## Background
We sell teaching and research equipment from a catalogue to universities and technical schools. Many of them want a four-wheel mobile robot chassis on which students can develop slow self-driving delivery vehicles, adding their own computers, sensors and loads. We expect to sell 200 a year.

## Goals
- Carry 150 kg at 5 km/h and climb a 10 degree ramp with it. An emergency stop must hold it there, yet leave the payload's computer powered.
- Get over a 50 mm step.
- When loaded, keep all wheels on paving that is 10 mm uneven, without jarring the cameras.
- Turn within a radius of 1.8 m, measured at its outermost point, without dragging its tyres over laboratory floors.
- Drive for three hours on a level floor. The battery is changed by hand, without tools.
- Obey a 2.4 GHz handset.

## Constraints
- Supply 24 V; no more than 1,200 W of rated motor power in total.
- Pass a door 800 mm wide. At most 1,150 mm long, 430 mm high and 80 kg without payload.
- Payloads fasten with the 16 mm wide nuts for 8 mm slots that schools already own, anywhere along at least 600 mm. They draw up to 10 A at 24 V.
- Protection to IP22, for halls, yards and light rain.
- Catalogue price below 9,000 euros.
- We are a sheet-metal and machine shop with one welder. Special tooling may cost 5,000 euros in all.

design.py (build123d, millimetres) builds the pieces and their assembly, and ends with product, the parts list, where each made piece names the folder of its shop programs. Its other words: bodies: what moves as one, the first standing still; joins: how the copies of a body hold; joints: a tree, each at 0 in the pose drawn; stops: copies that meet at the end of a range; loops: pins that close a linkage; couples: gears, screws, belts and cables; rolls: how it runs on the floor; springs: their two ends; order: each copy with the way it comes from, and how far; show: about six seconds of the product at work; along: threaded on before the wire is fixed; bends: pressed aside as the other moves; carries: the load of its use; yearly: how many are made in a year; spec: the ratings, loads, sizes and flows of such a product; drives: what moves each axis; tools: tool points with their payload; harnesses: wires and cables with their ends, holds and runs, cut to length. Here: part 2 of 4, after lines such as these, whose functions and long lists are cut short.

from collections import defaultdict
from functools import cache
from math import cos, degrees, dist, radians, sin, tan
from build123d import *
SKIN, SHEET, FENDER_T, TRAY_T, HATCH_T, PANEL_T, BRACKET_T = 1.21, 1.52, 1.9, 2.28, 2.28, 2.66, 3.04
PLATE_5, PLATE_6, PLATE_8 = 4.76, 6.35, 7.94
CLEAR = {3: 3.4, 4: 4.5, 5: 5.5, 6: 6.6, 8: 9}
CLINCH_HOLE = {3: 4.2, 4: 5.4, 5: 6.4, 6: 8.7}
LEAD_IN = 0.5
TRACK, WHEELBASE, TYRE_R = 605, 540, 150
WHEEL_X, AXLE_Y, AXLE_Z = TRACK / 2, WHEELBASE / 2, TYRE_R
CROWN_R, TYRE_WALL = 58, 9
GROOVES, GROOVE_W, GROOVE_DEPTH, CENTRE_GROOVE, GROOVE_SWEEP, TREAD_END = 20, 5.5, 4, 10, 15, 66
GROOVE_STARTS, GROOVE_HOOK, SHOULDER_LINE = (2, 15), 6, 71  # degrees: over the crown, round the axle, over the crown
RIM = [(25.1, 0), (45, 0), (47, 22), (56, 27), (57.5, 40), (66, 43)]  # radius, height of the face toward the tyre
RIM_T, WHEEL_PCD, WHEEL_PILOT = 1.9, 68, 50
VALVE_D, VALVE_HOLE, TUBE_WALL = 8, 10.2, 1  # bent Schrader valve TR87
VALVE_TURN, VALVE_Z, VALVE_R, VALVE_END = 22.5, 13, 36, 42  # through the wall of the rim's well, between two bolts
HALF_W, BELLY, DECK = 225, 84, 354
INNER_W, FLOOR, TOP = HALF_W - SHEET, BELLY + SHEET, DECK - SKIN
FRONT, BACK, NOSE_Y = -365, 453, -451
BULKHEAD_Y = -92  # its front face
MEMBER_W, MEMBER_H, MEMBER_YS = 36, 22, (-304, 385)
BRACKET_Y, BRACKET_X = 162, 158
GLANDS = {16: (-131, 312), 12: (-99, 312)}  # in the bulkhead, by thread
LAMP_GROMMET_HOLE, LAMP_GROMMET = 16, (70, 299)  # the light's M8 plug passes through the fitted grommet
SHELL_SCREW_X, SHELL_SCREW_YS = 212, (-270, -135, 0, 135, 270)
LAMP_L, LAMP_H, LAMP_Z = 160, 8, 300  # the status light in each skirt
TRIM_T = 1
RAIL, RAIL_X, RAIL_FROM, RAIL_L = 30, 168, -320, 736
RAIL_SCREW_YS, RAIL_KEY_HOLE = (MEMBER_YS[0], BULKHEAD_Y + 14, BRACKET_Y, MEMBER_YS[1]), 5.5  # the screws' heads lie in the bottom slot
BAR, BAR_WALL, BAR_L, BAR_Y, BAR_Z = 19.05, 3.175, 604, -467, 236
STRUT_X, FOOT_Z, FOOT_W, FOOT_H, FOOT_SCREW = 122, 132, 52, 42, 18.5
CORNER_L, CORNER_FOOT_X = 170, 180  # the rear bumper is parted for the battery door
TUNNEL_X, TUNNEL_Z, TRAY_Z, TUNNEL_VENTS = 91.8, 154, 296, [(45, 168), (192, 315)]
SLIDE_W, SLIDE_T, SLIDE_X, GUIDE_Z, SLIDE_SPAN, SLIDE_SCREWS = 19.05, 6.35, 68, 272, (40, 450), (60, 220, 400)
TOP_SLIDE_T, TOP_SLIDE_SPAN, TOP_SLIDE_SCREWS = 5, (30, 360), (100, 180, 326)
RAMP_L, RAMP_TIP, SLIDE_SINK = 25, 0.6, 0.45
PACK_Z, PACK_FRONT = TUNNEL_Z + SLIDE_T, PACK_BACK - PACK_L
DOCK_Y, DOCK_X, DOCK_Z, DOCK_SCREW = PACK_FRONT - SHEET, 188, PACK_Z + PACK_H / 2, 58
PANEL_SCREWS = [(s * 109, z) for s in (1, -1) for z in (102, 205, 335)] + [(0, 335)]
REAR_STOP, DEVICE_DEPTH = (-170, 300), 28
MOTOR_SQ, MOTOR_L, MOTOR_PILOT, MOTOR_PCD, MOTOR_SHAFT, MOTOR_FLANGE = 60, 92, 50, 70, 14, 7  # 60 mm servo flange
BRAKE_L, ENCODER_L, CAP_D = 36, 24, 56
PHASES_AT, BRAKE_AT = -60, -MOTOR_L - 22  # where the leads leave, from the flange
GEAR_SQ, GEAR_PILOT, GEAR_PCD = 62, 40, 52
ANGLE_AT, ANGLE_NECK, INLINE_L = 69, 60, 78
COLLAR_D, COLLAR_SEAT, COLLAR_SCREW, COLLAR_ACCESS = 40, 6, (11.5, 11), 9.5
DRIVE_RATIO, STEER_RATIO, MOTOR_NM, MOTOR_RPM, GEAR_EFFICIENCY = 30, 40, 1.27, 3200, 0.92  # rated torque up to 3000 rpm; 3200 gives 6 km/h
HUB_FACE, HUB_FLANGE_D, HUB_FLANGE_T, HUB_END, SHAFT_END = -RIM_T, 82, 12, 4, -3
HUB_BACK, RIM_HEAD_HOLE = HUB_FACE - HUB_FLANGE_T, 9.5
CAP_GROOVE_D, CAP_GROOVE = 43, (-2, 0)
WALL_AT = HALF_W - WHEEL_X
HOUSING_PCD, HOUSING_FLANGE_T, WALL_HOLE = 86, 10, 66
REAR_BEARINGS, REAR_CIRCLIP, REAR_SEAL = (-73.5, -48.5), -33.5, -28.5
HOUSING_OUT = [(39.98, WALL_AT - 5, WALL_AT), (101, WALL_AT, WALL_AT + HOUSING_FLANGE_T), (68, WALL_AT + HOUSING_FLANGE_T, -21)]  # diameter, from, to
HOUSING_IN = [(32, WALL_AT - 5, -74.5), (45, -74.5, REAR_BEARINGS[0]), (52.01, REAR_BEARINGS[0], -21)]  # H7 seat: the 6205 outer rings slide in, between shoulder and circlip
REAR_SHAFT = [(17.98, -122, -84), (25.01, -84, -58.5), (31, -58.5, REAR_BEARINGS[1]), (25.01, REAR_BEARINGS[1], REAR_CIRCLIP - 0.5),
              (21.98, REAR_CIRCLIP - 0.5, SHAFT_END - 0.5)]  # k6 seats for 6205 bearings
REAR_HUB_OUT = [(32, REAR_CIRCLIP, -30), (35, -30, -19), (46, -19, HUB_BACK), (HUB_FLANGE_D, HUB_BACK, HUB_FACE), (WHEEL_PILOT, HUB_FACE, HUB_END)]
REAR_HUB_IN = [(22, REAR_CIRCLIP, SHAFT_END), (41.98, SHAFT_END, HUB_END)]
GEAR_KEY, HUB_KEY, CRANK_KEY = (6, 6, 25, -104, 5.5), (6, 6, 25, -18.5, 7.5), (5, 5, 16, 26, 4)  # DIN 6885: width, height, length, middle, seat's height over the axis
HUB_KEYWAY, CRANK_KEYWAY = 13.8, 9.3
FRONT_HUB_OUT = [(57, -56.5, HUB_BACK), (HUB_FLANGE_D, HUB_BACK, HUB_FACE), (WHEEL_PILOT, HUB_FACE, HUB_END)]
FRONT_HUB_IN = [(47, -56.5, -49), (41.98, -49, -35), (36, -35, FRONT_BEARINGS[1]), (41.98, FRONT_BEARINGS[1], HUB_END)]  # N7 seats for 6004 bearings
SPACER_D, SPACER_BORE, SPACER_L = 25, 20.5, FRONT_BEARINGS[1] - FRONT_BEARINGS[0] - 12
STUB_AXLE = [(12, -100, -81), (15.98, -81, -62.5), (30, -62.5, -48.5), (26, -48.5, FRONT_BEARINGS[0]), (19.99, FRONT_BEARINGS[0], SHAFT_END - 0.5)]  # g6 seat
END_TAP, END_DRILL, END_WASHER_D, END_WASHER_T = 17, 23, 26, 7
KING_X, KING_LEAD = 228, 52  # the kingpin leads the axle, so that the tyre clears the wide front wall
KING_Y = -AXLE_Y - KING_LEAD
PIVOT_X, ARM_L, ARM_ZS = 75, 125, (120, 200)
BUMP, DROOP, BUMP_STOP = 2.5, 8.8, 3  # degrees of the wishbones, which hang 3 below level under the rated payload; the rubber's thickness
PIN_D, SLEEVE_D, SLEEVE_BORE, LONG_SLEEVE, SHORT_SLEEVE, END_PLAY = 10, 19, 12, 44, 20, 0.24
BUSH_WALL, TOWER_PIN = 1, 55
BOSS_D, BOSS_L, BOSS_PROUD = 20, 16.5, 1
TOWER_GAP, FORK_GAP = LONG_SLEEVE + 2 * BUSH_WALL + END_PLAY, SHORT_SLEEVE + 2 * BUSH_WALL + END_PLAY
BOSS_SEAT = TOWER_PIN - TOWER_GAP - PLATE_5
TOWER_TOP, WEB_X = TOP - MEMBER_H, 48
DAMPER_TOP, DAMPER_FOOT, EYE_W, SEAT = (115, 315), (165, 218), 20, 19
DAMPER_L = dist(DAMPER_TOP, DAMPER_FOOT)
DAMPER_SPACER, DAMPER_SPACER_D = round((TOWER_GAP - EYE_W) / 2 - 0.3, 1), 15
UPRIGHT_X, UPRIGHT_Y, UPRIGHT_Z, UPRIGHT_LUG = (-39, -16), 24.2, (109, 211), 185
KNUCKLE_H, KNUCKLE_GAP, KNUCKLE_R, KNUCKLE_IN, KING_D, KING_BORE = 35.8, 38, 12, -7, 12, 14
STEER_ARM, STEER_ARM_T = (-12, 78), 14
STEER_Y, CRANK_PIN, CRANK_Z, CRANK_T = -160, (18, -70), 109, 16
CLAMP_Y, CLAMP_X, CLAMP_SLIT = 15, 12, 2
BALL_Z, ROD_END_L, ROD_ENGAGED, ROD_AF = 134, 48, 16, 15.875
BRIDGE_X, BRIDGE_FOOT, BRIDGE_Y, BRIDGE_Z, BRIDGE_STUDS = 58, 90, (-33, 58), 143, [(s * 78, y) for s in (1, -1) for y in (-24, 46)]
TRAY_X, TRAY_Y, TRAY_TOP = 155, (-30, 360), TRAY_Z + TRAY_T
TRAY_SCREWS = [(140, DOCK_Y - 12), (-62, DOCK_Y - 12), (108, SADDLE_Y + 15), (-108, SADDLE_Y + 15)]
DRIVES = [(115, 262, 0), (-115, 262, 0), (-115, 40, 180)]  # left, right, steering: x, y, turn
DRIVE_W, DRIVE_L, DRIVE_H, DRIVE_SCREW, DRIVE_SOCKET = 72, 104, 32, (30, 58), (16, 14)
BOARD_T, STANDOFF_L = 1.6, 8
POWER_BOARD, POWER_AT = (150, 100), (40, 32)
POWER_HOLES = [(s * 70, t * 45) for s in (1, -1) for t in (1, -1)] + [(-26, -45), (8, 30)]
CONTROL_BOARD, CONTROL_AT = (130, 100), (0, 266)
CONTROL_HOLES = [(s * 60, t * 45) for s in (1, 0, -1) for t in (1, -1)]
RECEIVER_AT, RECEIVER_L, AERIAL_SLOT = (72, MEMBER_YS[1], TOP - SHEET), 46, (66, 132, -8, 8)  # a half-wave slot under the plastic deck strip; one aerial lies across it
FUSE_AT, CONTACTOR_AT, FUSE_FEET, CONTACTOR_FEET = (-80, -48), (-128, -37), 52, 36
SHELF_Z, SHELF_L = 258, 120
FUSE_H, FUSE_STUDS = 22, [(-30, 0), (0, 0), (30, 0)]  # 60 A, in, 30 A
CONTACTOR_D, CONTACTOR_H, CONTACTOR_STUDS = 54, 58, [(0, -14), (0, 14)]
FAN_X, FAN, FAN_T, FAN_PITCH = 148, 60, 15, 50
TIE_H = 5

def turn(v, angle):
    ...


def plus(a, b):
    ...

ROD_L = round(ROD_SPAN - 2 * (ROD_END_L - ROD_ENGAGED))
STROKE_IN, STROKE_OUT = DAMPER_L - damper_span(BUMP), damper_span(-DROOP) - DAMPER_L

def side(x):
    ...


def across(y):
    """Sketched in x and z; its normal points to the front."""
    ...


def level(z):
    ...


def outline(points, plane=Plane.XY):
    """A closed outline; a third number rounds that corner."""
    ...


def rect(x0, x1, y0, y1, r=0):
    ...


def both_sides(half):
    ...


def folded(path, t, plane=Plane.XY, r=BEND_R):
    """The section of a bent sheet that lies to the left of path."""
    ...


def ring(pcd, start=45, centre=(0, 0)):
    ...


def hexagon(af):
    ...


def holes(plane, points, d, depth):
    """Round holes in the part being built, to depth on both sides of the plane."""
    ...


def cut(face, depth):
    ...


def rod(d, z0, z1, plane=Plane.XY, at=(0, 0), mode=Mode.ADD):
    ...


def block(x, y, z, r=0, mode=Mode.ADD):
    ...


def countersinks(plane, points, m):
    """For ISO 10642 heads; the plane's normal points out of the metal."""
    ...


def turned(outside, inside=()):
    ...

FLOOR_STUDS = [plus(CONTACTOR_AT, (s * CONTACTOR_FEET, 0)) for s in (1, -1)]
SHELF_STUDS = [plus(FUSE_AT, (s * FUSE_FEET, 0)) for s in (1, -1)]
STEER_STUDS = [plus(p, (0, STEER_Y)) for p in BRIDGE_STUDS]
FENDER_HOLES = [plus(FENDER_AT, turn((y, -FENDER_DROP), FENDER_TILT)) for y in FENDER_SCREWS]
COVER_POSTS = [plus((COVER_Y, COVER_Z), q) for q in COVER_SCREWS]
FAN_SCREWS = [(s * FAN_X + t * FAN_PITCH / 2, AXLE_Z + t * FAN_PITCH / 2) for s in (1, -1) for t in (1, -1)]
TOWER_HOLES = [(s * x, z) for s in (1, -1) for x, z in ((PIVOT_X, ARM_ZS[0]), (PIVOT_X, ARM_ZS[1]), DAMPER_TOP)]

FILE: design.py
# ======== Wheels: z is the axle ========
def make_tyre():
    centre = TYRE_R - CROWN_R
    on_crown = lambda r, b: (centre + r * cos(radians(b)), r * sin(radians(b)))
    grooves = []
    for s in (1, -1):
        for k, first in enumerate(GROOVE_STARTS):  # long and short grooves in turn
            floor = []
            for b in (first, (first + TREAD_END) / 2, TREAD_END):
                r, z = on_crown(CROWN_R - GROOVE_DEPTH, s * b)
                floor.append(Vector(*turn((r, 0), GROOVE_SWEEP * b / TREAD_END + 1), z))
            along = floor[2] - floor[0]
            out = floor[1] - Vector(floor[1].X, floor[1].Y).normalized() * centre
            plane = Plane((floor[0] + floor[2]) / 2, x_dir=along, z_dir=along.cross(out))
            half, rise = along.length / 2, plane.to_local_coords(floor[1]).Y
            with BuildPart() as groove:
                with BuildSketch(plane):
                    with BuildLine():
                        ThreePointArc((-half, 0), (0, rise), (half, 0))
                        Polyline((half, 0), (half + 12, 18), (-half - 12, 18), (-half, 0))
                    make_face()
                extrude(amount=GROOVE_W / 2, both=True)
                if k:  # a short one ends in a hook
                    lands = (first - degrees(GROOVE_W / CROWN_R), first + 1)
                    section = [on_crown(r, s * b) for r, b, _ in rect(CROWN_R - GROOVE_DEPTH + 0.5, CROWN_R + 2, *lands)]
                    revolve(outline(section, Plane.XZ.rotated((0, 0, GROOVE_SWEEP * first / TREAD_END + 1 - GROOVE_HOOK))), revolution_arc=GROOVE_HOOK)
            grooves += [Rot(0, 0, (2 * j + k + (s < 0)) * 360 / GROOVES) * groove.part for j in range(GROOVES // 2)]
    with BuildPart() as p:
        with BuildSketch(Plane.XZ):
            with BuildLine():
                inner, bottom = CROWN_R - TYRE_WALL, TYRE_R - GROOVE_DEPTH - 1
                edge = on_crown(CROWN_R, degrees(CENTRE_GROOVE / 2 / CROWN_R))
                Polyline(edge, (bottom, edge[1]), (bottom, -edge[1]), (edge[0], -edge[1]))
                ThreePointArc(on_crown(inner, -100), on_crown(inner, 0), on_crown(inner, 100))
                for s in (1, -1):
                    flange, heel, toe = [(r, s * z) for r, z in RIM[:2:-1]]
                    ThreePointArc((edge[0], s * edge[1]), on_crown(CROWN_R, s * 50), on_crown(CROWN_R, s * 100))
                    TangentArc(on_crown(CROWN_R, s * 100), flange, tangent=turn((-1, 0), s * 10))
                    Polyline(flange, (heel[0] + 1.5, heel[1] + s * 0.5), (heel[0], heel[1] - s * 1.5), (toe[0] + 0.2, toe[1] + s), (toe[0] + TYRE_WALL, toe[1] + s), on_crown(inner, s * 100))
            make_face()
        revolve()
        for s in (1, -1):
            revolve(outline([on_crown(r, s * b) for r, b, _ in rect(CROWN_R - 0.8, CROWN_R + 1, SHOULDER_LINE, SHOULDER_LINE + 2)], Plane.XZ), mode=Mode.SUBTRACT)
        add(grooves, mode=Mode.SUBTRACT)
    return p.part


def make_inner_tube():
    centre, (_, well, knee, toe, *_) = TYRE_R - CROWN_R, RIM
    with BuildPart() as p:
        with BuildSketch(Plane.XZ):
            for t, mode in ((0, Mode.ADD), (TUBE_WALL, Mode.SUBTRACT)):
                edge = plus((centre, 0), turn((CROWN_R - TYRE_WALL - t, 0), 100))
                bed = [edge, (toe[0] + TYRE_WALL + t, toe[1] + 0.9 - t), (toe[0] + t / 2, toe[1] - 0.1 - t), (knee[0] + 1 + t, knee[1] - t), (well[0] + 0.1 + t, 1)]
                with BuildLine():
                    ThreePointArc(edge, (TYRE_R - TYRE_WALL - t, 0), (edge[0], -edge[1]))
                    Polyline(*bed, *[(r, -z) for r, z in bed[::-1]])
                make_face(mode=mode)
        revolve()
        with BuildLine(Plane.XZ.rotated((0, 0, VALVE_TURN))) as stem:
            FilletPolyline((knee[0] + 2, VALVE_Z), (VALVE_R, VALVE_Z), (VALVE_R, VALVE_END), radius=5)
        with BuildSketch(Plane(stem.wire() @ 0, z_dir=stem.wire() % 0)):
            Circle(VALVE_D / 2)
        sweep(path=stem.wire())
    return p.part


def make_inner_rim_half():
    """The tube lies on its closed well."""
    with BuildPart() as p:
        revolve(folded(RIM, RIM_T, Plane.XZ))
        holes(level(0), ring(WHEEL_PCD), 8.5, 3)
        holes(level(0), ring(WHEEL_PCD, 0), CLEAR[5], 3)
    return p.part


def make_rim_half():
    """The outer half: the same spinning, with the valve's hole."""
    with BuildPart() as p:
        add(make_inner_rim_half())
        rod(VALVE_HOLE, VALVE_R, RIM[3][0], Plane.YZ.rotated((0, 0, VALVE_TURN)), (0, VALVE_Z), Mode.SUBTRACT)
    return p.part


def hub(outside, inside):
    revolve(turned(outside, inside))
    rod(CAP_GROOVE_D, *CAP_GROOVE, mode=Mode.SUBTRACT)
    middle = level(HUB_FACE - HUB_FLANGE_T / 2)
    holes(middle, ring(WHEEL_PCD), 8, HUB_FLANGE_T / 2)
    holes(middle, ring(WHEEL_PCD, 0), RIM_HEAD_HOLE, HUB_FLANGE_T / 2)


def make_front_hub():
    with BuildPart() as p:
        hub(FRONT_HUB_OUT, FRONT_HUB_IN)
    return p.part


def make_rear_hub():
    with BuildPart() as p:
        hub(REAR_HUB_OUT, REAR_HUB_IN)
        block((0, HUB_KEYWAY), (-HUB_KEY[0] / 2, HUB_KEY[0] / 2), (REAR_CIRCLIP, SHAFT_END), mode=Mode.SUBTRACT)
    return p.part


def make_hub_cap():
    with BuildPart() as p:
        low, high = CAP_GROOVE
        bead = [(19.8, low), (20.8, low), (21.4, high - 0.5), (21, high)]
        revolve(outline([*bead, (21, HUB_END), (24, HUB_END), (23, HUB_END + 3.5, 1), (0, HUB_END + 3.5), (0, HUB_END + 2), (19.8, HUB_END + 2)], Plane.XZ))
    return p.part


def make_bearing_housing():
    with BuildPart() as p:
        revolve(turned(HOUSING_OUT, HOUSING_IN))
        rod(55, REAR_CIRCLIP, REAR_CIRCLIP + 2.15, mode=Mode.SUBTRACT)  # DIN 472 groove
        holes(level(WALL_AT), ring(HOUSING_PCD), CLEAR[8], HOUSING_FLANGE_T)
    return p.part


def key_outline(key, plane):
    w, _, length, middle, _ = key
    return outline(rect(-w / 2, w / 2, middle - length / 2, middle + length / 2, w / 2), plane)


def make_rear_shaft():
    with BuildPart() as p:
        revolve(turned(REAR_SHAFT))
        for key in (GEAR_KEY, HUB_KEY):
            extrude(key_outline(key, side(key[4])), 10, mode=Mode.SUBTRACT)
        holes(level(REAR_SHAFT[-1][2]), [(0, 0)], 8, END_TAP)
        holes(level(REAR_SHAFT[-1][2]), [(0, 0)], 6.8, END_DRILL)
    return p.part


def make_key(key):
    with BuildPart() as p:
        extrude(key_outline(key, side(key[4])), key[1])
    return p.part


def make_stub_axle():
    with BuildPart() as p:
        revolve(turned(STUB_AXLE))
        revolve(outline(rect(4.7, 7, STUB_AXLE[0][2] - 3.15, STUB_AXLE[0][2]), Plane.XZ), mode=Mode.SUBTRACT)  # thread relief
        holes(level(STUB_AXLE[-1][2]), [(0, 0)], 8, END_TAP)
        holes(level(STUB_AXLE[-1][2]), [(0, 0)], 6.8, END_DRILL)
    return p.part


def make_end_washer():
    with BuildPart() as p:
        add(sleeve(END_WASHER_D, CLEAR[8], END_WASHER_T))
        countersinks(level(END_WASHER_T / 2), [(0, 0)], 8)
    return p.part


def make_bearing_spacer():
    return sleeve(SPACER_D, SPACER_BORE, SPACER_L)


# ======== Front suspension ========
def make_wishbone():
    """The web between the two sleeves; the inner pivot is the y axis."""
    with BuildPart() as p:
        x0, x1, wide, narrow = SLEEVE_D / 2, ARM_L - SLEEVE_D / 2, LONG_SLEEVE / 2 - 2, SHORT_SLEEVE / 2 - 0.5
        half = [(x0, wide), (x0 + 12, wide, 10), (x1 - 14, 17, 4), (x1 - 7, narrow, 3), (x1, narrow)]
        extrude(outline(half + [(q[0], -q[1], *q[2:]) for q in half[::-1]]), PLATE_8 / 2, both=True)
        cut(outline(rect(x0 + 12, x0 + 54, -6, 6, 5)), 10)
    return p.part


def sleeve(d, bore, length, mouth=0.3):
    with BuildPart() as p:
        revolve(turned([(d, -length / 2, length / 2)]))
        holes(level(0), [(0, 0)], bore, length)
        chamfer(p.edges().filter_by(GeomType.CIRCLE).sort_by(SortBy.RADIUS)[:2], mouth)
    return p.part


def make_long_sleeve():
    return sleeve(SLEEVE_D, SLEEVE_BORE, LONG_SLEEVE, BUSH_WALL)


def make_short_sleeve():
    return sleeve(SLEEVE_D, SLEEVE_BORE, SHORT_SLEEVE, BUSH_WALL)


BOSS_OUT = [(BOSS_D / 2 - LEAD_IN, -BOSS_L), (BOSS_D / 2, LEAD_IN - BOSS_L), (BOSS_D / 2, -BOSS_PROUD), (BOSS_D / 2 - BOSS_PROUD, 0)]


def make_pivot_boss():
    """The pin's shoulder stands in its H8 seat, so the thread takes no shear. Its chamfered face, z = 0, leads the wishbone in."""
    with BuildPart() as p:
        revolve(outline([(0, -BOSS_L), *BOSS_OUT, (0, 0)], Plane.XZ))
        holes(level(0), [(0, 0)], PIN_D, BOSS_SEAT)
        holes(level(0), [(0, 0)], 8, BOSS_L)
        chamfer(p.faces().sort_by(Axis.Z)[-1].inner_wires()[0].edges(), 0.3)
    return p.part


def make_damper_spacer():
    return sleeve(DAMPER_SPACER_D, PIN_D + 0.2, DAMPER_SPACER)


def make_damper_lug():
    with BuildPart() as p:
        foot = ARM_ZS[1] + PLATE_8 / 2 - DAMPER_FOOT[1]
        extrude(outline([(-22, foot), (11, foot), (11, 11, 10), (-9, 11, 10)], across(0)), PLATE_5 / 2, both=True)
        holes(across(0), [(0, 0)], PIN_D + 0.2, 5)
    return p.part


UPRIGHT_REAR = 30 - FORK_GAP / 2


def upright_plan(s):
    back, face = UPRIGHT_X
    return [(s * back, -UPRIGHT_Y, 3), (s * face, -UPRIGHT_Y), (s * KNUCKLE_R, -9, 9), (s * KNUCKLE_R, 9, 9), (s * face, UPRIGHT_REAR), (s * back, UPRIGHT_REAR, 3)]


def make_upright(s):
    """Carries the kingpin, which is the z axis, between the two wishbones. Its front cheeks are tapped for the pivot screws."""
    with BuildPart() as p:
        face, pivot = UPRIGHT_X[1], PIVOT_X + ARM_L - KING_X
        extrude(outline(upright_plan(s), level(UPRIGHT_Z[0])), UPRIGHT_Z[1] - UPRIGHT_Z[0])
        gap = (AXLE_Z - KNUCKLE_GAP / 2, AXLE_Z + KNUCKLE_GAP / 2)
        block((s * face, s * 20), (-30, 30), (UPRIGHT_LUG, UPRIGHT_Z[1]), mode=Mode.SUBTRACT)
        block((s * face, s * 20), (-30, 30), gap, mode=Mode.SUBTRACT)
        block((-s * 50, s * (face + 1)), (-FORK_GAP / 2, FORK_GAP / 2), (UPRIGHT_Z[0], ARM_ZS[0] + 11), 3.5, Mode.SUBTRACT)
        block((-50, 50), (-FORK_GAP / 2, FORK_GAP / 2), (ARM_ZS[1] - 11, UPRIGHT_Z[1]), mode=Mode.SUBTRACT)
        for z in ARM_ZS:
            rod(PIN_D, -30, 0, across(0), (s * pivot, z), Mode.SUBTRACT)
            rod(8, 0, 30, across(0), (s * pivot, z), Mode.SUBTRACT)
        rod(KING_D, UPRIGHT_LUG - 60, UPRIGHT_LUG, mode=Mode.SUBTRACT)
        rod(10, UPRIGHT_Z[0], UPRIGHT_LUG, mode=Mode.SUBTRACT)
    return p.part


def make_left_upright():
    return make_upright(1)


def make_right_upright():
    return make_upright(-1)


KNUCKLE_NECK = [(KNUCKLE_IN, 33, 4), (-1, 26, 5.5), (-KNUCKLE_R, 4, KNUCKLE_R), (-KNUCKLE_R, -KNUCKLE_R, KNUCKLE_R), (KNUCKLE_R, -KNUCKLE_R, KNUCKLE_R)]
KNUCKLE_BLOCK = [*KNUCKLE_NECK, (KNUCKLE_R, KING_LEAD + 14, 4), (KNUCKLE_IN, KING_LEAD + 14, 5.5)]
KNUCKLE_PLAN = [*KNUCKLE_NECK, (KNUCKLE_R, KING_LEAD + 20, 10), (*plus(STEER_ARM, (8, 10)), 10), (*plus(STEER_ARM, (-11, 10)), 10), (*plus(STEER_ARM, (-11, -9.5)), 9),
                (KNUCKLE_IN, STEER_ARM[1] - 9.5, 5)]


def make_knuckle():
    """Alike above and below, so that it serves both sides. The kingpin is the z axis; the neck meets the upright 2.5 degrees past full lock."""
    with BuildPart() as p:
        extrude(outline(KNUCKLE_BLOCK), KNUCKLE_H / 2, both=True)
        extrude(outline(KNUCKLE_PLAN), STEER_ARM_T / 2, both=True)
        holes(level(0), [(0, 0)], KING_BORE, KNUCKLE_H)
        holes(level(0), [STEER_ARM], 10, KNUCKLE_H)
        holes(side(0), [(KING_LEAD, 0)], 16, 30)
    return p.part


def make_damper_body():
    """The upper eye is the origin; the rod leaves toward -z."""
    with BuildPart() as p:
        bottom = SEAT + BUMP_STOP + STROKE_IN - DAMPER_L
        rod(20, -EYE_W / 2, EYE_W / 2, across(0))
        rod(14, -7, -14)
        rod(23, -13, bottom)
        rod(40, 5 - SEAT, -SEAT)
        rod(18, -SEAT, bottom + 6, mode=Mode.SUBTRACT)
        rod(8.1, -SEAT, bottom, mode=Mode.SUBTRACT)
        holes(across(0), [(0, 0)], PIN_D + 0.05, EYE_W)
    return p.part


def make_damper_rod():
    with BuildPart() as p:
        piston = SEAT + BUMP_STOP + 6 + STROKE_IN + STROKE_OUT - DAMPER_L
        rod(20, -EYE_W / 2, EYE_W / 2, across(0), (0, -DAMPER_L))
        rod(14, 7 - DAMPER_L, SEAT - DAMPER_L)
        rod(40, SEAT - 3 - DAMPER_L, SEAT - DAMPER_L)
        rod(8, SEAT - DAMPER_L, piston)
        rod(17.9, piston, piston + 8)
        holes(across(0), [(0, -DAMPER_L)], PIN_D + 0.05, EYE_W)
    return p.part


def make_bump_stop():
    return tube(8, 21, SEAT - DAMPER_L, SEAT + BUMP_STOP - DAMPER_L)


def make_coil_spring():
    return tube(25.5, 37.5, 0, DAMPER_L - 2 * SEAT)


# ======== Steering ========
def make_steering_bracket():
    with BuildPart() as p:
        foot = FLOOR + BRACKET_T
        extrude(folded(both_sides([(BRIDGE_FOOT, foot), (BRIDGE_X, foot), (BRIDGE_X, BRIDGE_Z)]), BRACKET_T, across(BRIDGE_Y[1]), 3.2), BRIDGE_Y[1] - BRIDGE_Y[0])
        holes(level(BRIDGE_Z), [(0, 0)], GEAR_PILOT + 0.2, 5)
        holes(level(BRIDGE_Z), ring(GEAR_PCD, 0), CLEAR[5], 5)
        holes(level(FLOOR), BRIDGE_STUDS, 7, 5)
        holes(side(BRIDGE_X), [(CLAMP_Y, CRANK_Z + CRANK_T / 2)], 12, 5)  # for the driver of the crank's clamp screw
    return p.part


CRANK_PLAN = both_sides([(CLAMP_X, CLAMP_Y + 8, 3), (CLAMP_X, 7, 8), (16, 0, 8), (16, -30, 20), (*plus(CRANK_PIN, (11, 8)), 10), (*plus(CRANK_PIN, (11, -11)), 10)])


def make_crank():
    with BuildPart() as p:
        extrude(outline(CRANK_PLAN), CRANK_T)
        holes(level(0), [(0, 0)], MOTOR_SHAFT, 20)
        holes(level(0), both_sides([CRANK_PIN]), 10, 20)
        block((-CRANK_KEY[0] / 2, CRANK_KEY[0] / 2), (-CRANK_KEYWAY, 0), (0, CRANK_T), mode=Mode.SUBTRACT)
        block((-CLAMP_SLIT / 2, CLAMP_SLIT / 2), (0, 30), (0, CRANK_T), mode=Mode.SUBTRACT)
        rod(CLEAR[6], 0, 20, side(0), (CLAMP_Y, CRANK_T / 2), Mode.SUBTRACT)
        rod(6, -20, 0, side(0), (CLAMP_Y, CRANK_T / 2), Mode.SUBTRACT)
    return p.part


def make_tie_rod():
    with BuildPart() as p:
        extrude(outline(hexagon(ROD_AF)), ROD_L / 2, both=True)
        for z in (ROD_L / 2, -ROD_L / 2):
            holes(level(z), [(0, 0)], 10, ROD_ENGAGED + 6)  # right-hand at both ends, so toe is set in half turns
            holes(level(z), [(0, 0)], 8.5, ROD_ENGAGED + 12)
    return p.part


def make_rod_end():
    """The ball's bore is the y axis, and the stud points to -z."""
    with BuildPart() as p:
        rod(28, -5.25, 5.25, across(0))
        fillet(p.edges().filter_by(GeomType.CIRCLE), 1.6)
        revolve(outline([(0, -11.8), (5.8, -11.8), (5.6, -15.5), (5, -19), (5, 1.5 - ROD_END_L), (4, -ROD_END_L), (0, -ROD_END_L)], Plane.XZ))
        for y in (5.25, -5.25):
            holes(across(y), [(0, 0)], 21.7, 0.5)
        Sphere(9.55, mode=Mode.SUBTRACT)
    return p.part


def make_rod_end_ball():
    with BuildPart() as p:
        Sphere(9.52)
        Box(20, 14, 20, mode=Mode.INTERSECT)
        holes(across(0), [(0, 0)], 10, 10)
    return p.part


# ======== Motors: the flange is z = 0 and the shaft points to +z ========
def make_stator():
    with BuildPart() as p:
        h = MOTOR_SQ / 2
        block((-h, h), (-h, h), (-MOTOR_FLANGE, 0), 4)
        extrude(outline([(*turn(q[:2], 90 * k), q[2]) for k in range(4) for q in ((h, 18.5, 1), (18.5, 18.5, 6), (18.5, h, 1))], level(-MOTOR_L)), MOTOR_L - MOTOR_FLANGE)
        rod(MOTOR_PILOT, 0, 3)
        rod(33, -12, 12 - MOTOR_L, mode=Mode.SUBTRACT)
        rod(MOTOR_SHAFT + 0.1, 3, -12, mode=Mode.SUBTRACT)
        rod(10.1, 0, -MOTOR_L, mode=Mode.SUBTRACT)
        holes(level(0), ring(MOTOR_PCD), CLEAR[5], MOTOR_FLANGE)
        block((h, h + 8), (-10, 10), (PHASES_AT - 9, PHASES_AT + 9), 2)
    return p.part


def make_rotor(tail):
    with BuildPart() as p:
        revolve(turned([(10, -MOTOR_L - tail - 10, 12.1 - MOTOR_L), (32, 12.1 - MOTOR_L, -12.1), (MOTOR_SHAFT, -12.1, 30)]))
    return p.part


def make_brake_coil():
    with BuildPart() as p:
        rod(CAP_D, -MOTOR_L, -MOTOR_L - BRAKE_L)
        block((CAP_D / 2 - 2, CAP_D / 2 + 4), (-5, 5), (BRAKE_AT - 5, BRAKE_AT + 5), 1)
        rod(47, -MOTOR_L - 4, -MOTOR_L - 10, mode=Mode.SUBTRACT)
        rod(12, -MOTOR_L, -MOTOR_L - BRAKE_L, mode=Mode.SUBTRACT)
    return p.part


def make_brake_disc():
    return tube(10, 45, -MOTOR_L - 9.9, -MOTOR_L - 4.1)


def make_encoder():
    with BuildPart() as p:
        rod(CAP_D, 0, -ENCODER_L)
        fillet(p.edges().filter_by(GeomType.CIRCLE).sort_by(Axis.Z)[0], 3)
        rod(10, CAP_D / 2 - 2, CAP_D / 2 + 5, side(0), (0, -ENCODER_L / 2))
        rod(44, 0, -12, mode=Mode.SUBTRACT)
    return p.part


# ======== Reducers: the output face is z = 0 and looks to +z ========
ANGLE_INPUT = Plane((ANGLE_NECK, 0, -ANGLE_AT), x_dir=(0, 1, 0), z_dir=(-1, 0, 0))


def reducer_faces(motor_face):
    """The output flange, and the seat for the motor on that plane."""
    h = GEAR_SQ / 2
    rod(GEAR_PILOT - 0.02, 0, 3)
    extrude(outline(rect(-h, h, -h, h, 4), motor_face), 14)
    holes(level(0), ring(GEAR_PCD, 0), 5, 12)
    holes(motor_face, ring(MOTOR_PCD), 5, 12)
    holes(motor_face, [(0, 0)], MOTOR_PILOT + 0.04, 3.5)
    holes(motor_face, [(0, 0)], 28.2, 34.2)
    holes(motor_face, [(0, 0)], COLLAR_D + 1, 17.5)
    rod(COLLAR_ACCESS, 0, h, Plane(motor_face.location * side(0).location), COLLAR_SCREW, Mode.SUBTRACT)  # for the driver of the collar's screw


def make_drive_reducer():
    with BuildPart() as p:
        h = GEAR_SQ / 2
        rod(GEAR_SQ - 1, 0, h - ANGLE_AT)
        block((-h, h), (-h, h), (-ANGLE_AT - h, h - ANGLE_AT), 5)
        rod(54, 0, ANGLE_NECK - h, ANGLE_INPUT)
        reducer_faces(ANGLE_INPUT)
        rod(30.2, 3, -52, mode=Mode.SUBTRACT)
        rod(53, -16, -56, mode=Mode.SUBTRACT)
    return p.part


def make_drive_output():
    with BuildPart() as p:
        rod(30, 2.5, -17)
        rod(51, -16.1, -55.9)
        rod(18, 3, -37, mode=Mode.SUBTRACT)
        block((0, 11.8), (-GEAR_KEY[0] / 2, GEAR_KEY[0] / 2), (-37, 3), mode=Mode.SUBTRACT)
    return p.part


def make_reducer_input():
    """The clamping hub on the motor's shaft."""
    with BuildPart() as p:
        revolve(turned([(COLLAR_D, 5, 17), (28, 17, 34)]))
        rod(MOTOR_SHAFT, 5, 31, mode=Mode.SUBTRACT)
        block((-0.75, 0.75), (0, COLLAR_D), (5, 24), mode=Mode.SUBTRACT)
        for d, start in ((5, -COLLAR_D / 2), (CLEAR[5], 0), (9, COLLAR_SEAT)):
            rod(d, start, COLLAR_D / 2, side(0), COLLAR_SCREW, Mode.SUBTRACT)
    return p.part


def make_reducer_plug():
    with BuildPart() as p:
        rod(COLLAR_ACCESS, -10, 0)
        rod(COLLAR_ACCESS + 2.5, 0, 1)
        rod(COLLAR_ACCESS - 2, -10, 0, mode=Mode.SUBTRACT)
    return p.part


def make_steering_reducer():
    with BuildPart() as p:
        rod(GEAR_SQ - 1, 0, -INLINE_L)
        reducer_faces(level(-INLINE_L))
        rod(17.1, 3, -17, mode=Mode.SUBTRACT)
        rod(46, -16, 34.2 - INLINE_L, mode=Mode.SUBTRACT)
    return p.part


def make_steering_output():
    with BuildPart() as p:
        revolve(turned([(45, 34.3 - INLINE_L, -16.1), (17, -16.1, BRIDGE_Z - CRANK_Z - CRANK_T), (MOTOR_SHAFT, BRIDGE_Z - CRANK_Z - CRANK_T, 35)]))
        extrude(key_outline(CRANK_KEY, side(CRANK_KEY[4])), 10, mode=Mode.SUBTRACT)
    return p.part


# ======== Electrics ========
DRIVE_SCREWS = [(x + s * DRIVE_SCREW[0], y + t * DRIVE_SCREW[1]) for x, y, _ in DRIVES for s in (1, -1) for t in (1, -1)]
STANDOFFS = [plus(POWER_AT, q) for q in POWER_HOLES] + [plus(CONTROL_AT, q) for q in CONTROL_HOLES]
TOP_SLIDE_NUTS = [(s * SLIDE_X, y) for s in (1, -1) for y in TOP_SLIDE_SCREWS]


def make_tray():
    """Carries the electrics, cools the servo drives and roofs the tunnel."""
    with BuildPart() as p:
        block((-TRAY_X, TRAY_X), TRAY_Y, (0, TRAY_T), 6)
        holes(level(0), TRAY_SCREWS, CLEAR[5], 3)
        holes(level(0), DRIVE_SCREWS + TOP_SLIDE_NUTS, CLINCH_HOLE[4], 3)
        holes(level(0), STANDOFFS, CLINCH_HOLE[3], 3)
    return p.part


def board(size, screws):
    with BuildPart() as p:
        block((-size[0] / 2, size[0] / 2), (-size[1] / 2, size[1] / 2), (0, BOARD_T))
        holes(level(0), screws, 3.2, 3)
    return p.part


def make_power_board():
    return board(POWER_BOARD, POWER_HOLES)


def make_control_board():
    return board(CONTROL_BOARD, CONTROL_HOLES)


def make_servo_drive():
    """Supply and CAN sockets at -y, motor and encoder sockets at +y."""
    with BuildPart() as p:
        w, l = DRIVE_W / 2, DRIVE_L / 2
        block((-w, w), (-l - 12, l + 12), (0, 3), 3)
        block((-w, w), (-l, l), (0, DRIVE_H), 2)
        with Locations((0, 0, DRIVE_H)), GridLocations(7, 1, 9, 1):
            Box(4, DRIVE_L, 10, mode=Mode.SUBTRACT)
        for x in (DRIVE_SOCKET[0], -DRIVE_SOCKET[0]):
            block((x - 12, x + 12), (-l - 2, l + 2), (DRIVE_SOCKET[1] - 6, DRIVE_SOCKET[1] + 6))
        holes(level(0), [(s * DRIVE_SCREW[0], t * DRIVE_SCREW[1]) for s in (1, -1) for t in (1, -1)], CLEAR[4], 4)
    return p.part


def make_receiver():
    with BuildPart() as p:
        block((-13, 13), (-RECEIVER_L / 2, RECEIVER_L / 2), (0, 15), 3)
        chamfer(p.faces().sort_by(Axis.Z)[-1].edges(), 1)
        rod(3, RECEIVER_L / 2, RECEIVER_L / 2 + 31, across(0), (-10, 10))  # the aerials, square to each other
        rod(3, RECEIVER_L / 2, RECEIVER_L / 2 + 7, across(0), (10, 3))
        rod(2, -15, 10, side(0), (-RECEIVER_L / 2 - 5, 3))
    return p.part


def floor_unit(feet, studs, height):
    block((-feet - 7, feet + 7), (-12, 12), (0, 4), 5)
    holes(level(0), both_sides([(feet, 0)]), CLEAR[4], 5)
    for q in studs:
        rod(13, height - 6, height, at=q)
        rod(6, height, height + 12, at=q)


def make_fuse_block():
    with BuildPart() as p:
        block((-41, 41), (-13, 13), (0, FUSE_H - 6), 4)
        for s in (1, -1):
            block((s * 9, s * 21), (-6, 6), (0, FUSE_H + 4), 1)  # the two fuse links
        floor_unit(FUSE_FEET, FUSE_STUDS, FUSE_H)
    return p.part


def make_contactor():
    with BuildPart() as p:
        rod(CONTACTOR_D, 0, CONTACTOR_H - 6)
        floor_unit(CONTACTOR_FEET, CONTACTOR_STUDS, CONTACTOR_H)
    return p.part


def make_fan():
    with BuildPart() as p:
        block((-FAN / 2, FAN / 2), (-FAN / 2, FAN / 2), (0, FAN_T), 4)
        holes(level(0), [(0, 0)], FAN - 3, FAN_T)
        holes(level(0), ring(FAN_PITCH * 2 ** 0.5), 4.3, FAN_T)
        rod(26, 0, FAN_T - 1)
        with Locations((0, 0, 1)), PolarLocations(20, 4):
            Box(19, 3, 2)
        with Locations((0, 0, 8.5)), PolarLocations(19, 7):
            Box(15, 13, 1, rotation=(40, 0, 0))
    return p.part


def panel_device(thread, head, depth):
    """The panel's outer face is z = 0."""
    revolve(turned([(thread - 2, -depth, -12), (thread, -12, 0), *head]))


def make_stop_button():
    with BuildPart() as p:
        panel_device(16, [(19, 0, 3), (13, 3, 7), (22, 7, 15)], DEVICE_DEPTH)
    return p.part


def make_key_switch():
    with BuildPart() as p:
        panel_device(22, [(30, 0, 5), (22, 5, 12)], DEVICE_DEPTH)
        block((-1, 1), (-5, 5), (4, 12), mode=Mode.SUBTRACT)
    return p.part


def make_voltmeter():
    with BuildPart() as p:
        panel_device(22, [(28, 0, 2)], DEVICE_DEPTH)
        block((-15, 15), (-15, 15), (0, 8), 3)
        block((-11, 11), (-7, 7), (7.5, 8), mode=Mode.SUBTRACT)
    return p.part


def make_socket(thread, pins):
    with BuildPart() as p:
        panel_device(thread, [(thread + 5, 0, 3), (thread, 3, 11)], DEVICE_DEPTH)
        rod(thread - 4, 8, 11, mode=Mode.SUBTRACT)
        holes(level(8), [turn((thread / 5, 0), 360 * k / pins) for k in range(pins)], 2, 6)
    return p.part


def make_socket_cap(thread):
    with BuildPart() as p:
        revolve(turned([(thread + 3, 4, 13)]))
        rod(thread, 4, 11, mode=Mode.SUBTRACT)
    return p.part


def make_release_button():
    with BuildPart() as p:
        panel_device(16, [(19, 0, 2), (13, 2, 4)], DEVICE_DEPTH)
    return p.part


def make_buzzer():
    with BuildPart() as p:
        panel_device(16, [(19, 0, 4)], DEVICE_DEPTH)
        holes(level(4), [(0, 0), *ring(9)], 2, 3)
    return p.part


def make_panel_nut(thread):
    with BuildPart() as p:
        extrude(outline(hexagon(thread + 3)), 3)
        holes(level(0), [(0, 0)], thread, 4)
    return p.part


def make_light_bar():
    """x = 0 lies on the skirt's inner face, and the lens fills its window."""
    with BuildPart() as p:
        extrude(outline(rect(-LAMP_L / 2 - 6, LAMP_L / 2 + 6, -8, 8, 2), side(0)), -7)
        extrude(outline(rect(0.2 - LAMP_L / 2, LAMP_L / 2 - 0.2, 0.2 - LAMP_H / 2, LAMP_H / 2 - 0.2, 3), side(0)), SKIN + TRIM_T)
    return p.part


def make_grommet(hole, bore, flange):
    with BuildPart() as p:
        for z in (0, -SHEET - 2):
            rod(flange, z, z + 2)
        fillet(p.edges(), 0.8)
        rod(hole, -SHEET, 0)
        holes(level(0), [(0, 0)], bore, 4)
    return p.part


GLAND_SIZES = {12: (15, 21, 18), 16: (19, 23, 22)}  # across flats, height, the nut across flats


def make_gland(thread, cable):
    """Drawn tight on its cable; z = 0 lies on the wall."""
    af, high, _ = GLAND_SIZES[thread]
    with BuildPart() as p:
        rod(af - 1, 0, high)
        fillet(p.edges().sort_by(Axis.Z)[-1], 3)
        for z in (0, 8):
            extrude(outline(hexagon(af), level(z)), 5)
        rod(thread, -8, 0)
        holes(level(0), [(0, 0)], cable, high)
        holes(level(0), [(0, 0)], cable + 1.5, high - 10)
    return p.part


def make_gland_nut(thread):
    with BuildPart() as p:
        extrude(outline(hexagon(GLAND_SIZES[thread][2])), 5)
        holes(level(0), [(0, 0)], thread, 6)
    return p.part


def make_tie_mount():
    """The bundle runs along x, over the bridge."""
    with BuildPart() as p:
        block((-9.5, 9.5), (-9.5, 9.5), (0, 1.5), 2)
        block((-5, 5), (-3, 3), (0, TIE_H))
        block((-2.6, 2.6), (-4, 4), (1.5, 3.5), mode=Mode.SUBTRACT)
    return p.part


# ======== Standard parts ========
ACROSS_FLATS = {3: 5.5, 4: 7, 5: 8, 6: 10, 8: 13, 10: 16, 12: 18}
CAP_HEAD = {3: 5.5, 4: 7, 5: 8.5, 6: 10, 8: 13, 10: 16}
CAP_KEY, LOW_KEY = {3: 2.5, 4: 3, 5: 4, 6: 5, 8: 6, 10: 8}, {3: 2, 4: 2.5, 5: 3, 6: 4, 8: 5}
LOCK_NUT = {4: (3.2, 5), 5: (4.7, 6.2), 6: (5.2, 7), 8: (6.8, 9.2), 10: (8.4, 11.4), 12: (10.8, 14.4)}
CLINCH_BODY = {4: (7.9, 2), 5: (8.7, 2), 6: (11, 4)}
SHOULDER = {10: (8, 13, 16, 7, 5, (6.25, 2.8)), 12: (10, 16, 18, 8, 6, (7.9, 3))}  # ISO 7379: thread, its length, head, its height, key, neck


def tube(bore, d, z0, z1):
    with BuildPart() as p:
        revolve(outline(rect(bore / 2, d / 2, z0, z1), Plane.XZ))
    return p.part

def make_outer_ring(bore, inner, d, width):
    """With its balls and seals."""
    with BuildPart() as p:
        rod(d, 0, width)
        rod(inner + 0.1, 0, width, mode=Mode.SUBTRACT)
        for z in (0, width):
            holes(level(z), [(0, 0)], d - inner + bore, 0.3)
    return p.part


def hex_socket(af, top, depth):
    extrude(outline(hexagon(af), level(top)), -depth, mode=Mode.SUBTRACT)


def make_cap_screw(m, length):
    with BuildPart() as p:
        rod(m, -length, 0)
        rod(CAP_HEAD[m], 0, m)
        hex_socket(CAP_KEY[m], m, 0.55 * m)
    return p.part


def make_button_screw(m, length):
    with BuildPart() as p:
        revolve(outline([(0, -length), (m / 2, -length), (m / 2, 0), (0.95 * m, 0), (0.95 * m, 0.08 * m), (0.75 * m, 0.4 * m, 0.6 * m), (0.42 * m, 0.55 * m), (0, 0.55 * m)], Plane.XZ))
        hex_socket(LOW_KEY[m], 0.55 * m, 0.35 * m)
    return p.part


def make_flange_screw(m, length):
    with BuildPart() as p:
        add(make_button_screw(m, length))
        rod(2.25 * m, 0, 0.18 * m)
    return p.part


def make_sunk_screw(m, length):
    with BuildPart() as p:
        revolve(outline([(0, -length), (m / 2, -length), (m / 2, -0.62 * m), (1.12 * m, 0), (0, 0)], Plane.XZ))
        hex_socket(LOW_KEY[m], 0, 0.4 * m)
    return p.part


def make_shoulder_screw(d, length):
    """z = 0 is the end of the shoulder."""
    m, thread, head, high, key, neck = SHOULDER[d]
    with BuildPart() as p:
        rod(m, -thread, -neck[1])
        rod(neck[0], -neck[1], 0)
        rod(d - 0.02, 0, length)
        rod(head, length, length + high)
        hex_socket(key, length + high, 4)
    return p.part


def make_lock_nut(m):
    with BuildPart() as p:
        extrude(outline(hexagon(ACROSS_FLATS[m])), LOCK_NUT[m][0])
        rod(0.9 * ACROSS_FLATS[m], 0, LOCK_NUT[m][1])
        holes(level(0), [(0, 0)], m, 20)
    return p.part


def make_jam_nut():
    with BuildPart() as p:
        extrude(outline(hexagon(ACROSS_FLATS[10])), 5)
        holes(level(0), [(0, 0)], 10, 6)
    return p.part


def make_clinch_nut(m):
    with BuildPart() as p:
        rod(CLINCH_HOLE[m], -0.9, 0)
        rod(CLINCH_BODY[m][0], 0, CLINCH_BODY[m][1])
        holes(level(0), [(0, 0)], m, 5)
    return p.part


def make_stud(m, length):
    with BuildPart() as p:
        rod(m, 0, length)
    return p.part


def make_bush(bore, length):
    """The flange's underside is z = 0."""
    with BuildPart() as p:
        rod(bore + 2 * BUSH_WALL, BUSH_WALL - length, 0)
        rod(bore + 8, 0, BUSH_WALL)
        holes(level(0), [(0, 0)], bore + 0.04, length)
    return p.part


def make_lip_seal(shaft, d):
    with BuildPart() as p:
        r = shaft / 2
        revolve(outline([(r, 0), (d / 2, 0), (d / 2, 7), (d / 2 - 2, 7), (d / 2 - 2, 2), (r + 2.5, 2), (r + 2.5, 6), (r, 5.5), (r + 1, 2.5)], Plane.XZ))
    return p.part


def make_circlip():
    with BuildPart() as p:
        rod(55, 0, 2)
        rod(47, 0, 2, at=(0, -0.7), mode=Mode.SUBTRACT)
        block((-10, 10), (-25, -19.5), (0, 2), 2)
        block((-3.8, 3.8), (-30, 0), (0, 2), mode=Mode.SUBTRACT)
        holes(level(0), [(7, -22.3), (-7, -22.3)], 2.5, 3)
    return p.part


# ======== Where each copy sits, in the order of assembly ========
UP, DOWN, AHEAD, ASTERN = (0, 0, 1), (0, 0, -1), (0, -1, 0), (0, 1, 0)
SIDES = ((1, "left"), (-1, "right"))
PLACES, BODIES, JOINS, ORDER = defaultdict(list), defaultdict(list), [], []
JOINTS, LOOPS, STOPS, COUPLES, SPRINGS = [], [], [], [], []


def at(point=(0, 0, 0), z=UP, x=None):
    return Plane(point, x_dir=x or ((0, 0, 1) if z[0] else (1, 0, 0)), z_dir=z).location


def put(piece, places, way=None, travel=30, body="frame", joins=(), path=None):
    """Places copies of a piece and gives their step; they come along their own z unless a way is named."""
    places, names = places if isinstance(places, list) else [places], []
    for place in places:
        PLACES[piece].append(place)
        names.append(last(piece))
        JOINS.extend([names[-1], other, kind] for other, kind in joins)
    BODIES[body] += names
    return {"put": names, "path": path} if path else {"put": names, "from": way or [round(v, 6) for v in places[0].z_axis.direction], "travel": travel}


def last(piece):
    return f"{piece}-{len(PLACES[piece])}"


def to(kind, *pieces):
    return [(piece if piece[-1].isdigit() and "-" in piece else last(piece), kind) for piece in pieces]


def unit(*steps):
    """The parts of one bought unit go in together."""
    return {**steps[0], "put": [name for step in steps for name in step["put"]]}


def group(name, steps, way=UP, travel=300, path=None):
    return [{"group": name, "steps": steps}, {"put": ["@" + name], **({"path": path} if path else {"from": way, "travel": travel})}]


def clinch(m, sheet, points, way):
    return put(f"Clinch nut M{m}", [at(q, way) for q in points], travel=5, joins=to("press", sheet))


def screws(piece, points, way, body="frame", travel=22, then=None):
    """then: the moves that lead on out of the body."""
    return put(piece, [at(q, way) for q in points], travel=travel, body=body, path=then and [[travel * v for v in way], *then])


def on_y(y, points):
    return [(x, y, z) for x, z in points]


def on_z(z, points):
    return [(*q, z) for q in points]


def bearing(size, place, way, travel, inner, outer):
    """inner, outer: the body and the joins of each ring."""
    return unit(put(f"Bearing {size} inner ring", place, way, travel, *inner), put(f"Bearing {size} outer ring", place, way, travel, *outer))


# Screws of the drives, wheels, suspension, steering, rails and bumpers that have no lock nut are set with medium threadlocker; it is listed as no join

# ---- The frame: MIG stitch welds in a jig, then black powder. Seam sealer closes the seams and corner reliefs round the electrics; its beads are not drawn
# Bosses and damper spacers are welded on gauge pins, whose sleeves set the gaps for wishbones and dampers
TOWER_FRONT, TOWER_BACK = KING_Y - TOWER_GAP / 2, KING_Y + TOWER_GAP / 2
ORDER += [put("Floor pan", at()),
          put("Bumper backer", [at((s * STRUT_X, FRONT + SHEET, FOOT_Z), ASTERN, (-1, 0, 0)) for s, _ in SIDES], joins=to("weld", "Floor pan")),
          clinch(4, "Floor pan", on_y(BACK - SHEET, PANEL_SCREWS), AHEAD),
          put("Stud M6x15", [at(q) for q in on_z(BELLY, STEER_STUDS)], DOWN, 20, joins=to("press", "Floor pan")),
          put("Stud M4x12", [at(q) for q in on_z(BELLY, FLOOR_STUDS)], DOWN, 20, joins=to("press", "Floor pan"))]
steps = [put("Front tower plate", at((0, TOWER_FRONT - BOSS_PROUD, 0)), joins=to("weld", "Floor pan")),
         put("Tower web", [at((s * WEB_X, KING_Y, 0)) for s, _ in SIDES], ASTERN, joins=to("weld", "Front tower plate", "Floor pan")),
         put("Rear tower plate", at((0, TOWER_BACK + PLATE_5, 0)), ASTERN, joins=to("weld", "Tower web-1", "Tower web-2", "Floor pan", "Left wall-1", "Right wall-1"))]
for x, z in TOWER_HOLES:
    steps += [put("Pivot boss", at((x, TOWER_FRONT, z), ASTERN), AHEAD, joins=to("weld", "Front tower plate"))]
    if z == DAMPER_TOP[1]:
        steps += [put("Damper spacer", at((x, KING_Y + t * (TOWER_GAP - DAMPER_SPACER) / 2, z), ASTERN), UP, joins=to("weld", seat))
                  for t, seat in ((-1, "Pivot boss"), (1, "Rear tower plate"))]
ORDER += group("tower", steps)
ORDER += group("saddle", [put("Saddle", at(), joins=to("weld", "Floor pan")), clinch(5, "Saddle", on_z(TRAY_Z - SHEET, TRAY_SCREWS[2:]), DOWN)])
ORDER += group("tunnel", [put("Tunnel", at(), joins=to("weld", "Saddle")),
                          clinch(4, "Tunnel", [(s * SLIDE_X, y, TUNNEL_Z - SHEET) for s, _ in SIDES for y in SLIDE_SCREWS], DOWN),
                          *[clinch(4, "Tunnel", [(s * (TUNNEL_X + SHEET), y, GUIDE_Z) for y in SLIDE_SCREWS], (s, 0, 0)) for s, _ in SIDES]],
               path=[[0, -6, 0], [0, 0, 210]])
ORDER += [put("Bumper backer", [at((s * CORNER_FOOT_X, BACK - SHEET, BAR_Z), AHEAD, (0, 0, s)) for s, _ in SIDES], joins=to("weld", "Floor pan", "Tunnel"))]
ORDER += group("dock plate", [put("Dock plate", at(), joins=to("weld", "Floor pan", "Tunnel")),
                              clinch(5, "Dock plate", on_z(TRAY_Z - SHEET, TRAY_SCREWS[:2]), DOWN),
                              clinch(4, "Dock plate", on_y(DOCK_Y, FAN_SCREWS), AHEAD),
                              put("Stud M4x12", [at((s * DOCK_SCREW, PACK_FRONT, DOCK_Z), AHEAD) for s, _ in SIDES], ASTERN, 15, joins=to("press", "Dock plate"))])
ORDER += group("bulkhead", [put("Bulkhead", at(), joins=to("weld", "Floor pan")),
                            *group("fuse shelf", [put("Fuse shelf", at(), joins=to("weld", "Bulkhead")),  # spot welds
                                                  put("Stud M4x12", [at(q) for q in on_z(SHELF_Z - SHEET, SHELF_STUDS)], DOWN, 20, joins=to("press", "Fuse shelf"))], ASTERN, 30),
                            clinch(6, "Bulkhead", [(s * RAIL_X, RAIL_SCREW_YS[1], TOP - SHEET) for s, _ in SIDES], DOWN)])
for y in MEMBER_YS:
    ORDER += group(f"cross member {y}", [put("Cross member", at((0, y, TOP)), joins=to("weld", "Left wall-1", "Right wall-1", *(("Tower web-1", "Tower web-2", "Rear tower plate") if y < 0 else ()))),
                                         clinch(6, "Cross member", [(s * RAIL_X, y, TOP - SHEET) for s, _ in SIDES], DOWN)], UP, 40)
for s, hand in SIDES:
    wall = f"{hand.title()} wall"
    ORDER += group(wall.lower(), [put(wall, at(), joins=to("weld", "Floor pan", "Bulkhead")),
                                  clinch(4, wall, [(s * SHELL_SCREW_X, y, TOP - SHEET) for y in SHELL_SCREW_YS], DOWN),
                                  clinch(4, wall, [(s * INNER_W, *q) for q in FENDER_HOLES], (-s, 0, 0)),
                                  put("Standoff M4x4", [at((s * INNER_W, *q), (s, 0, 0)) for q in COVER_POSTS], (-s, 0, 0), 8, joins=to("press", wall)),
                                  put("Drive plate", at((s * INNER_W, AXLE_Y, AXLE_Z), (s, 0, 0)), (-s, 0, 0), joins=to("weld", wall, "Floor pan", "Saddle"))], (s, 0, 0), 60)
ORDER += [put("Nose", at(), AHEAD, 120, joins=to("weld", "Floor pan", "Left wall", "Right wall"))]
for s, hand in SIDES:
    ORDER += group(f"{hand} rail bracket", [put("Rail bracket", at((0, BRACKET_Y, TOP), x=(s, 0, 0)), joins=to("weld", f"{hand.title()} wall")),
                                            clinch(6, "Rail bracket", [(s * RAIL_X, BRACKET_Y, TOP - SHEET)], DOWN)], path=[[-s * 30, 0, 0], [0, 0, 50]])

# ---- Battery bay
for s, _ in SIDES:
    for place in (at((s * SLIDE_X, 0, TUNNEL_Z)), at((s * TUNNEL_X, 0, GUIDE_Z), (-s, 0, 0), (0, 0, s))):
        ORDER += [put("Slide", place), put("Countersunk screw M4x10", [place * Pos(0, y, SLIDE_T - SLIDE_SINK) for y in SLIDE_SCREWS], travel=15)]
ORDER += [put("Fan", [at((s * FAN_X, PACK_FRONT, AXLE_Z), ASTERN) for s, _ in SIDES], path=[[0, 10, 0], [0, 0, 250]]),
          screws("Cap screw M4x20", on_y(PACK_FRONT + FAN_T, FAN_SCREWS), ASTERN, then=[[0, 0, 250]]),
          put("Contactor", at((*CONTACTOR_AT, FLOOR)), path=[[0, 0, 30], [170, 0, 0], [0, 0, 250]]),
          screws("Lock nut M4", on_z(FLOOR + 4, FLOOR_STUDS), UP, travel=90, then=[[170, 0, 0], [0, 0, 190]]),
          put("Fuse block", at((*FUSE_AT, SHELF_Z)), travel=110),
          screws("Lock nut M4", on_z(SHELF_Z + 4, SHELF_STUDS), UP, travel=110),
          put("Dock", at((0, DOCK_Y, DOCK_Z), AHEAD), path=[[0, -30, 0], [55, 0, 0], [0, 0, 150]]),
          screws("Lock nut M4", [(s * DOCK_SCREW, DOCK_Y - 4, DOCK_Z) for s, _ in SIDES], AHEAD),
          *[put("Grommet 16", at((s * HALF_W, *LAMP_GROMMET), (s, 0, 0)), travel=10, joins=to("snap", f"{hand.title()} wall")) for s, hand in SIDES]]
for thread, centre in GLANDS.items():
    ORDER += [screws(f"Cable gland M{thread}", on_y(BULKHEAD_Y, [centre]), AHEAD), screws(f"Gland nut M{thread}", on_y(BULKHEAD_Y + SHEET, [centre]), ASTERN)]


def motor_steps(kind, place, rotor, braked):
    collar = PLACES[f"{kind} reducer input"][-1]
    way = [-round(v) for v in place.z_axis.direction]
    parts = [put(f"{kind} stator", place, way, 40), put(f"{kind} rotor", place, body=rotor, joins=to("clamp", f"{kind} reducer input")),
             put(f"{kind} encoder", place * Pos(0, 0, -MOTOR_L - braked * BRAKE_L))]
    if braked:
        parts += [put("Brake coil", place), put("Brake disc", place, body=rotor)]
    return [unit(*parts), put("Cap screw M5x16", [place * at((*q, -MOTOR_FLANGE), DOWN) for q in ring(MOTOR_PCD)], travel=20),
            put("Cap screw M5x16", collar * at((COLLAR_SEAT, *COLLAR_SCREW), (1, 0, 0)), travel=50, body=rotor),
            put("Reducer plug", collar * at((GEAR_SQ / 2, *COLLAR_SCREW), (1, 0, 0)), joins=to("press", f"{kind} reducer"))]


def hub_end_steps(axle, body, wheel):
    return [put("End washer", axle * Pos(0, 0, SHAFT_END + END_WASHER_T / 2), body=body), put("Countersunk screw M8x20", axle * Pos(0, 0, SHAFT_END + END_WASHER_T), body=body),
            put("Hub cap", axle, body=wheel, joins=to("snap", "Front hub" if "front" in wheel else "Rear hub"))]


# ---- Rear drives
GEAR_X = INNER_W - PLATE_8
MOTOR_X, MOTOR_Y = GEAR_X - ANGLE_AT, AXLE_Y - ANGLE_NECK
for s, hand in SIDES:
    wheel, rotor, out, inward = f"rear {hand} wheel", f"{hand} rotor", (s, 0, 0), (-s, 0, 0)
    axle, gear, motor = at((s * WHEEL_X, AXLE_Y, AXLE_Z), out, AHEAD), at((s * GEAR_X, AXLE_Y, AXLE_Z), out, AHEAD), at((s * MOTOR_X, MOTOR_Y, AXLE_Z), ASTERN, UP)
    ORDER += group(f"{hand} drive", [unit(put("Drive reducer", gear), put("Drive reducer output", gear, body=wheel), put("Drive reducer input", gear * ANGLE_INPUT.location, body=rotor)),
                                     *motor_steps("Drive", motor, rotor, True)], path=[[-s * 19.3, 0, 0], [0, 0, 260]])
    ORDER += [put("Cap screw M5x12", [gear * Pos(*q, PLATE_8 - 4) for q in ring(GEAR_PCD, 0)])]
    housing, shaft = put("Bearing housing", axle), put("Rear shaft", axle, body=wheel)
    rings = ((wheel, to("press", "Rear shaft")), ("frame", ()))
    ORDER += group(f"{hand} axle", [
        housing,
        *group(f"{hand} shaft", [shaft, bearing(6205, axle * Pos(0, 0, REAR_BEARINGS[0]), inward, 70, *rings), bearing(6205, axle * Pos(0, 0, REAR_BEARINGS[1]), out, 50, *rings)], out, 110),
        put("Circlip 52", axle * Pos(0, 0, REAR_CIRCLIP), joins=to("snap", "Bearing housing")),
        put("Lip seal 35", axle * at((0, 0, REAR_SEAL + 7), DOWN), out, joins=to("press", "Bearing housing")),
        put("Key 6x25", axle, AHEAD, 10, wheel), put("Key 6x25", axle * Pos(HUB_KEY[4] - GEAR_KEY[4], 0, HUB_KEY[3] - GEAR_KEY[3]), body=wheel, path=[[0, -3.6, 0], [s * 30, 0, 0]])], out, 60)
    ORDER += [put("Cap screw M8x20", [axle * Pos(*q, WALL_AT + HOUSING_FLANGE_T) for q in ring(HOUSING_PCD)]),
              put("Rear hub", axle, travel=40, body=wheel), *hub_end_steps(axle, wheel, wheel)]
    JOINTS += [{"name": wheel, "type": "hinge", "on": "frame", "moves": wheel, "at": axle.position, "axis": [1, 0, 0]},
               {"name": rotor, "type": "hinge", "on": "frame", "moves": rotor, "at": motor.position, "axis": [0, 1, 0]}]
    COUPLES += [{"follows": rotor, "drive": wheel, "ratio": s * DRIVE_RATIO, "between": [last("Drive reducer input"), last("Drive reducer output")], "unit": True}]
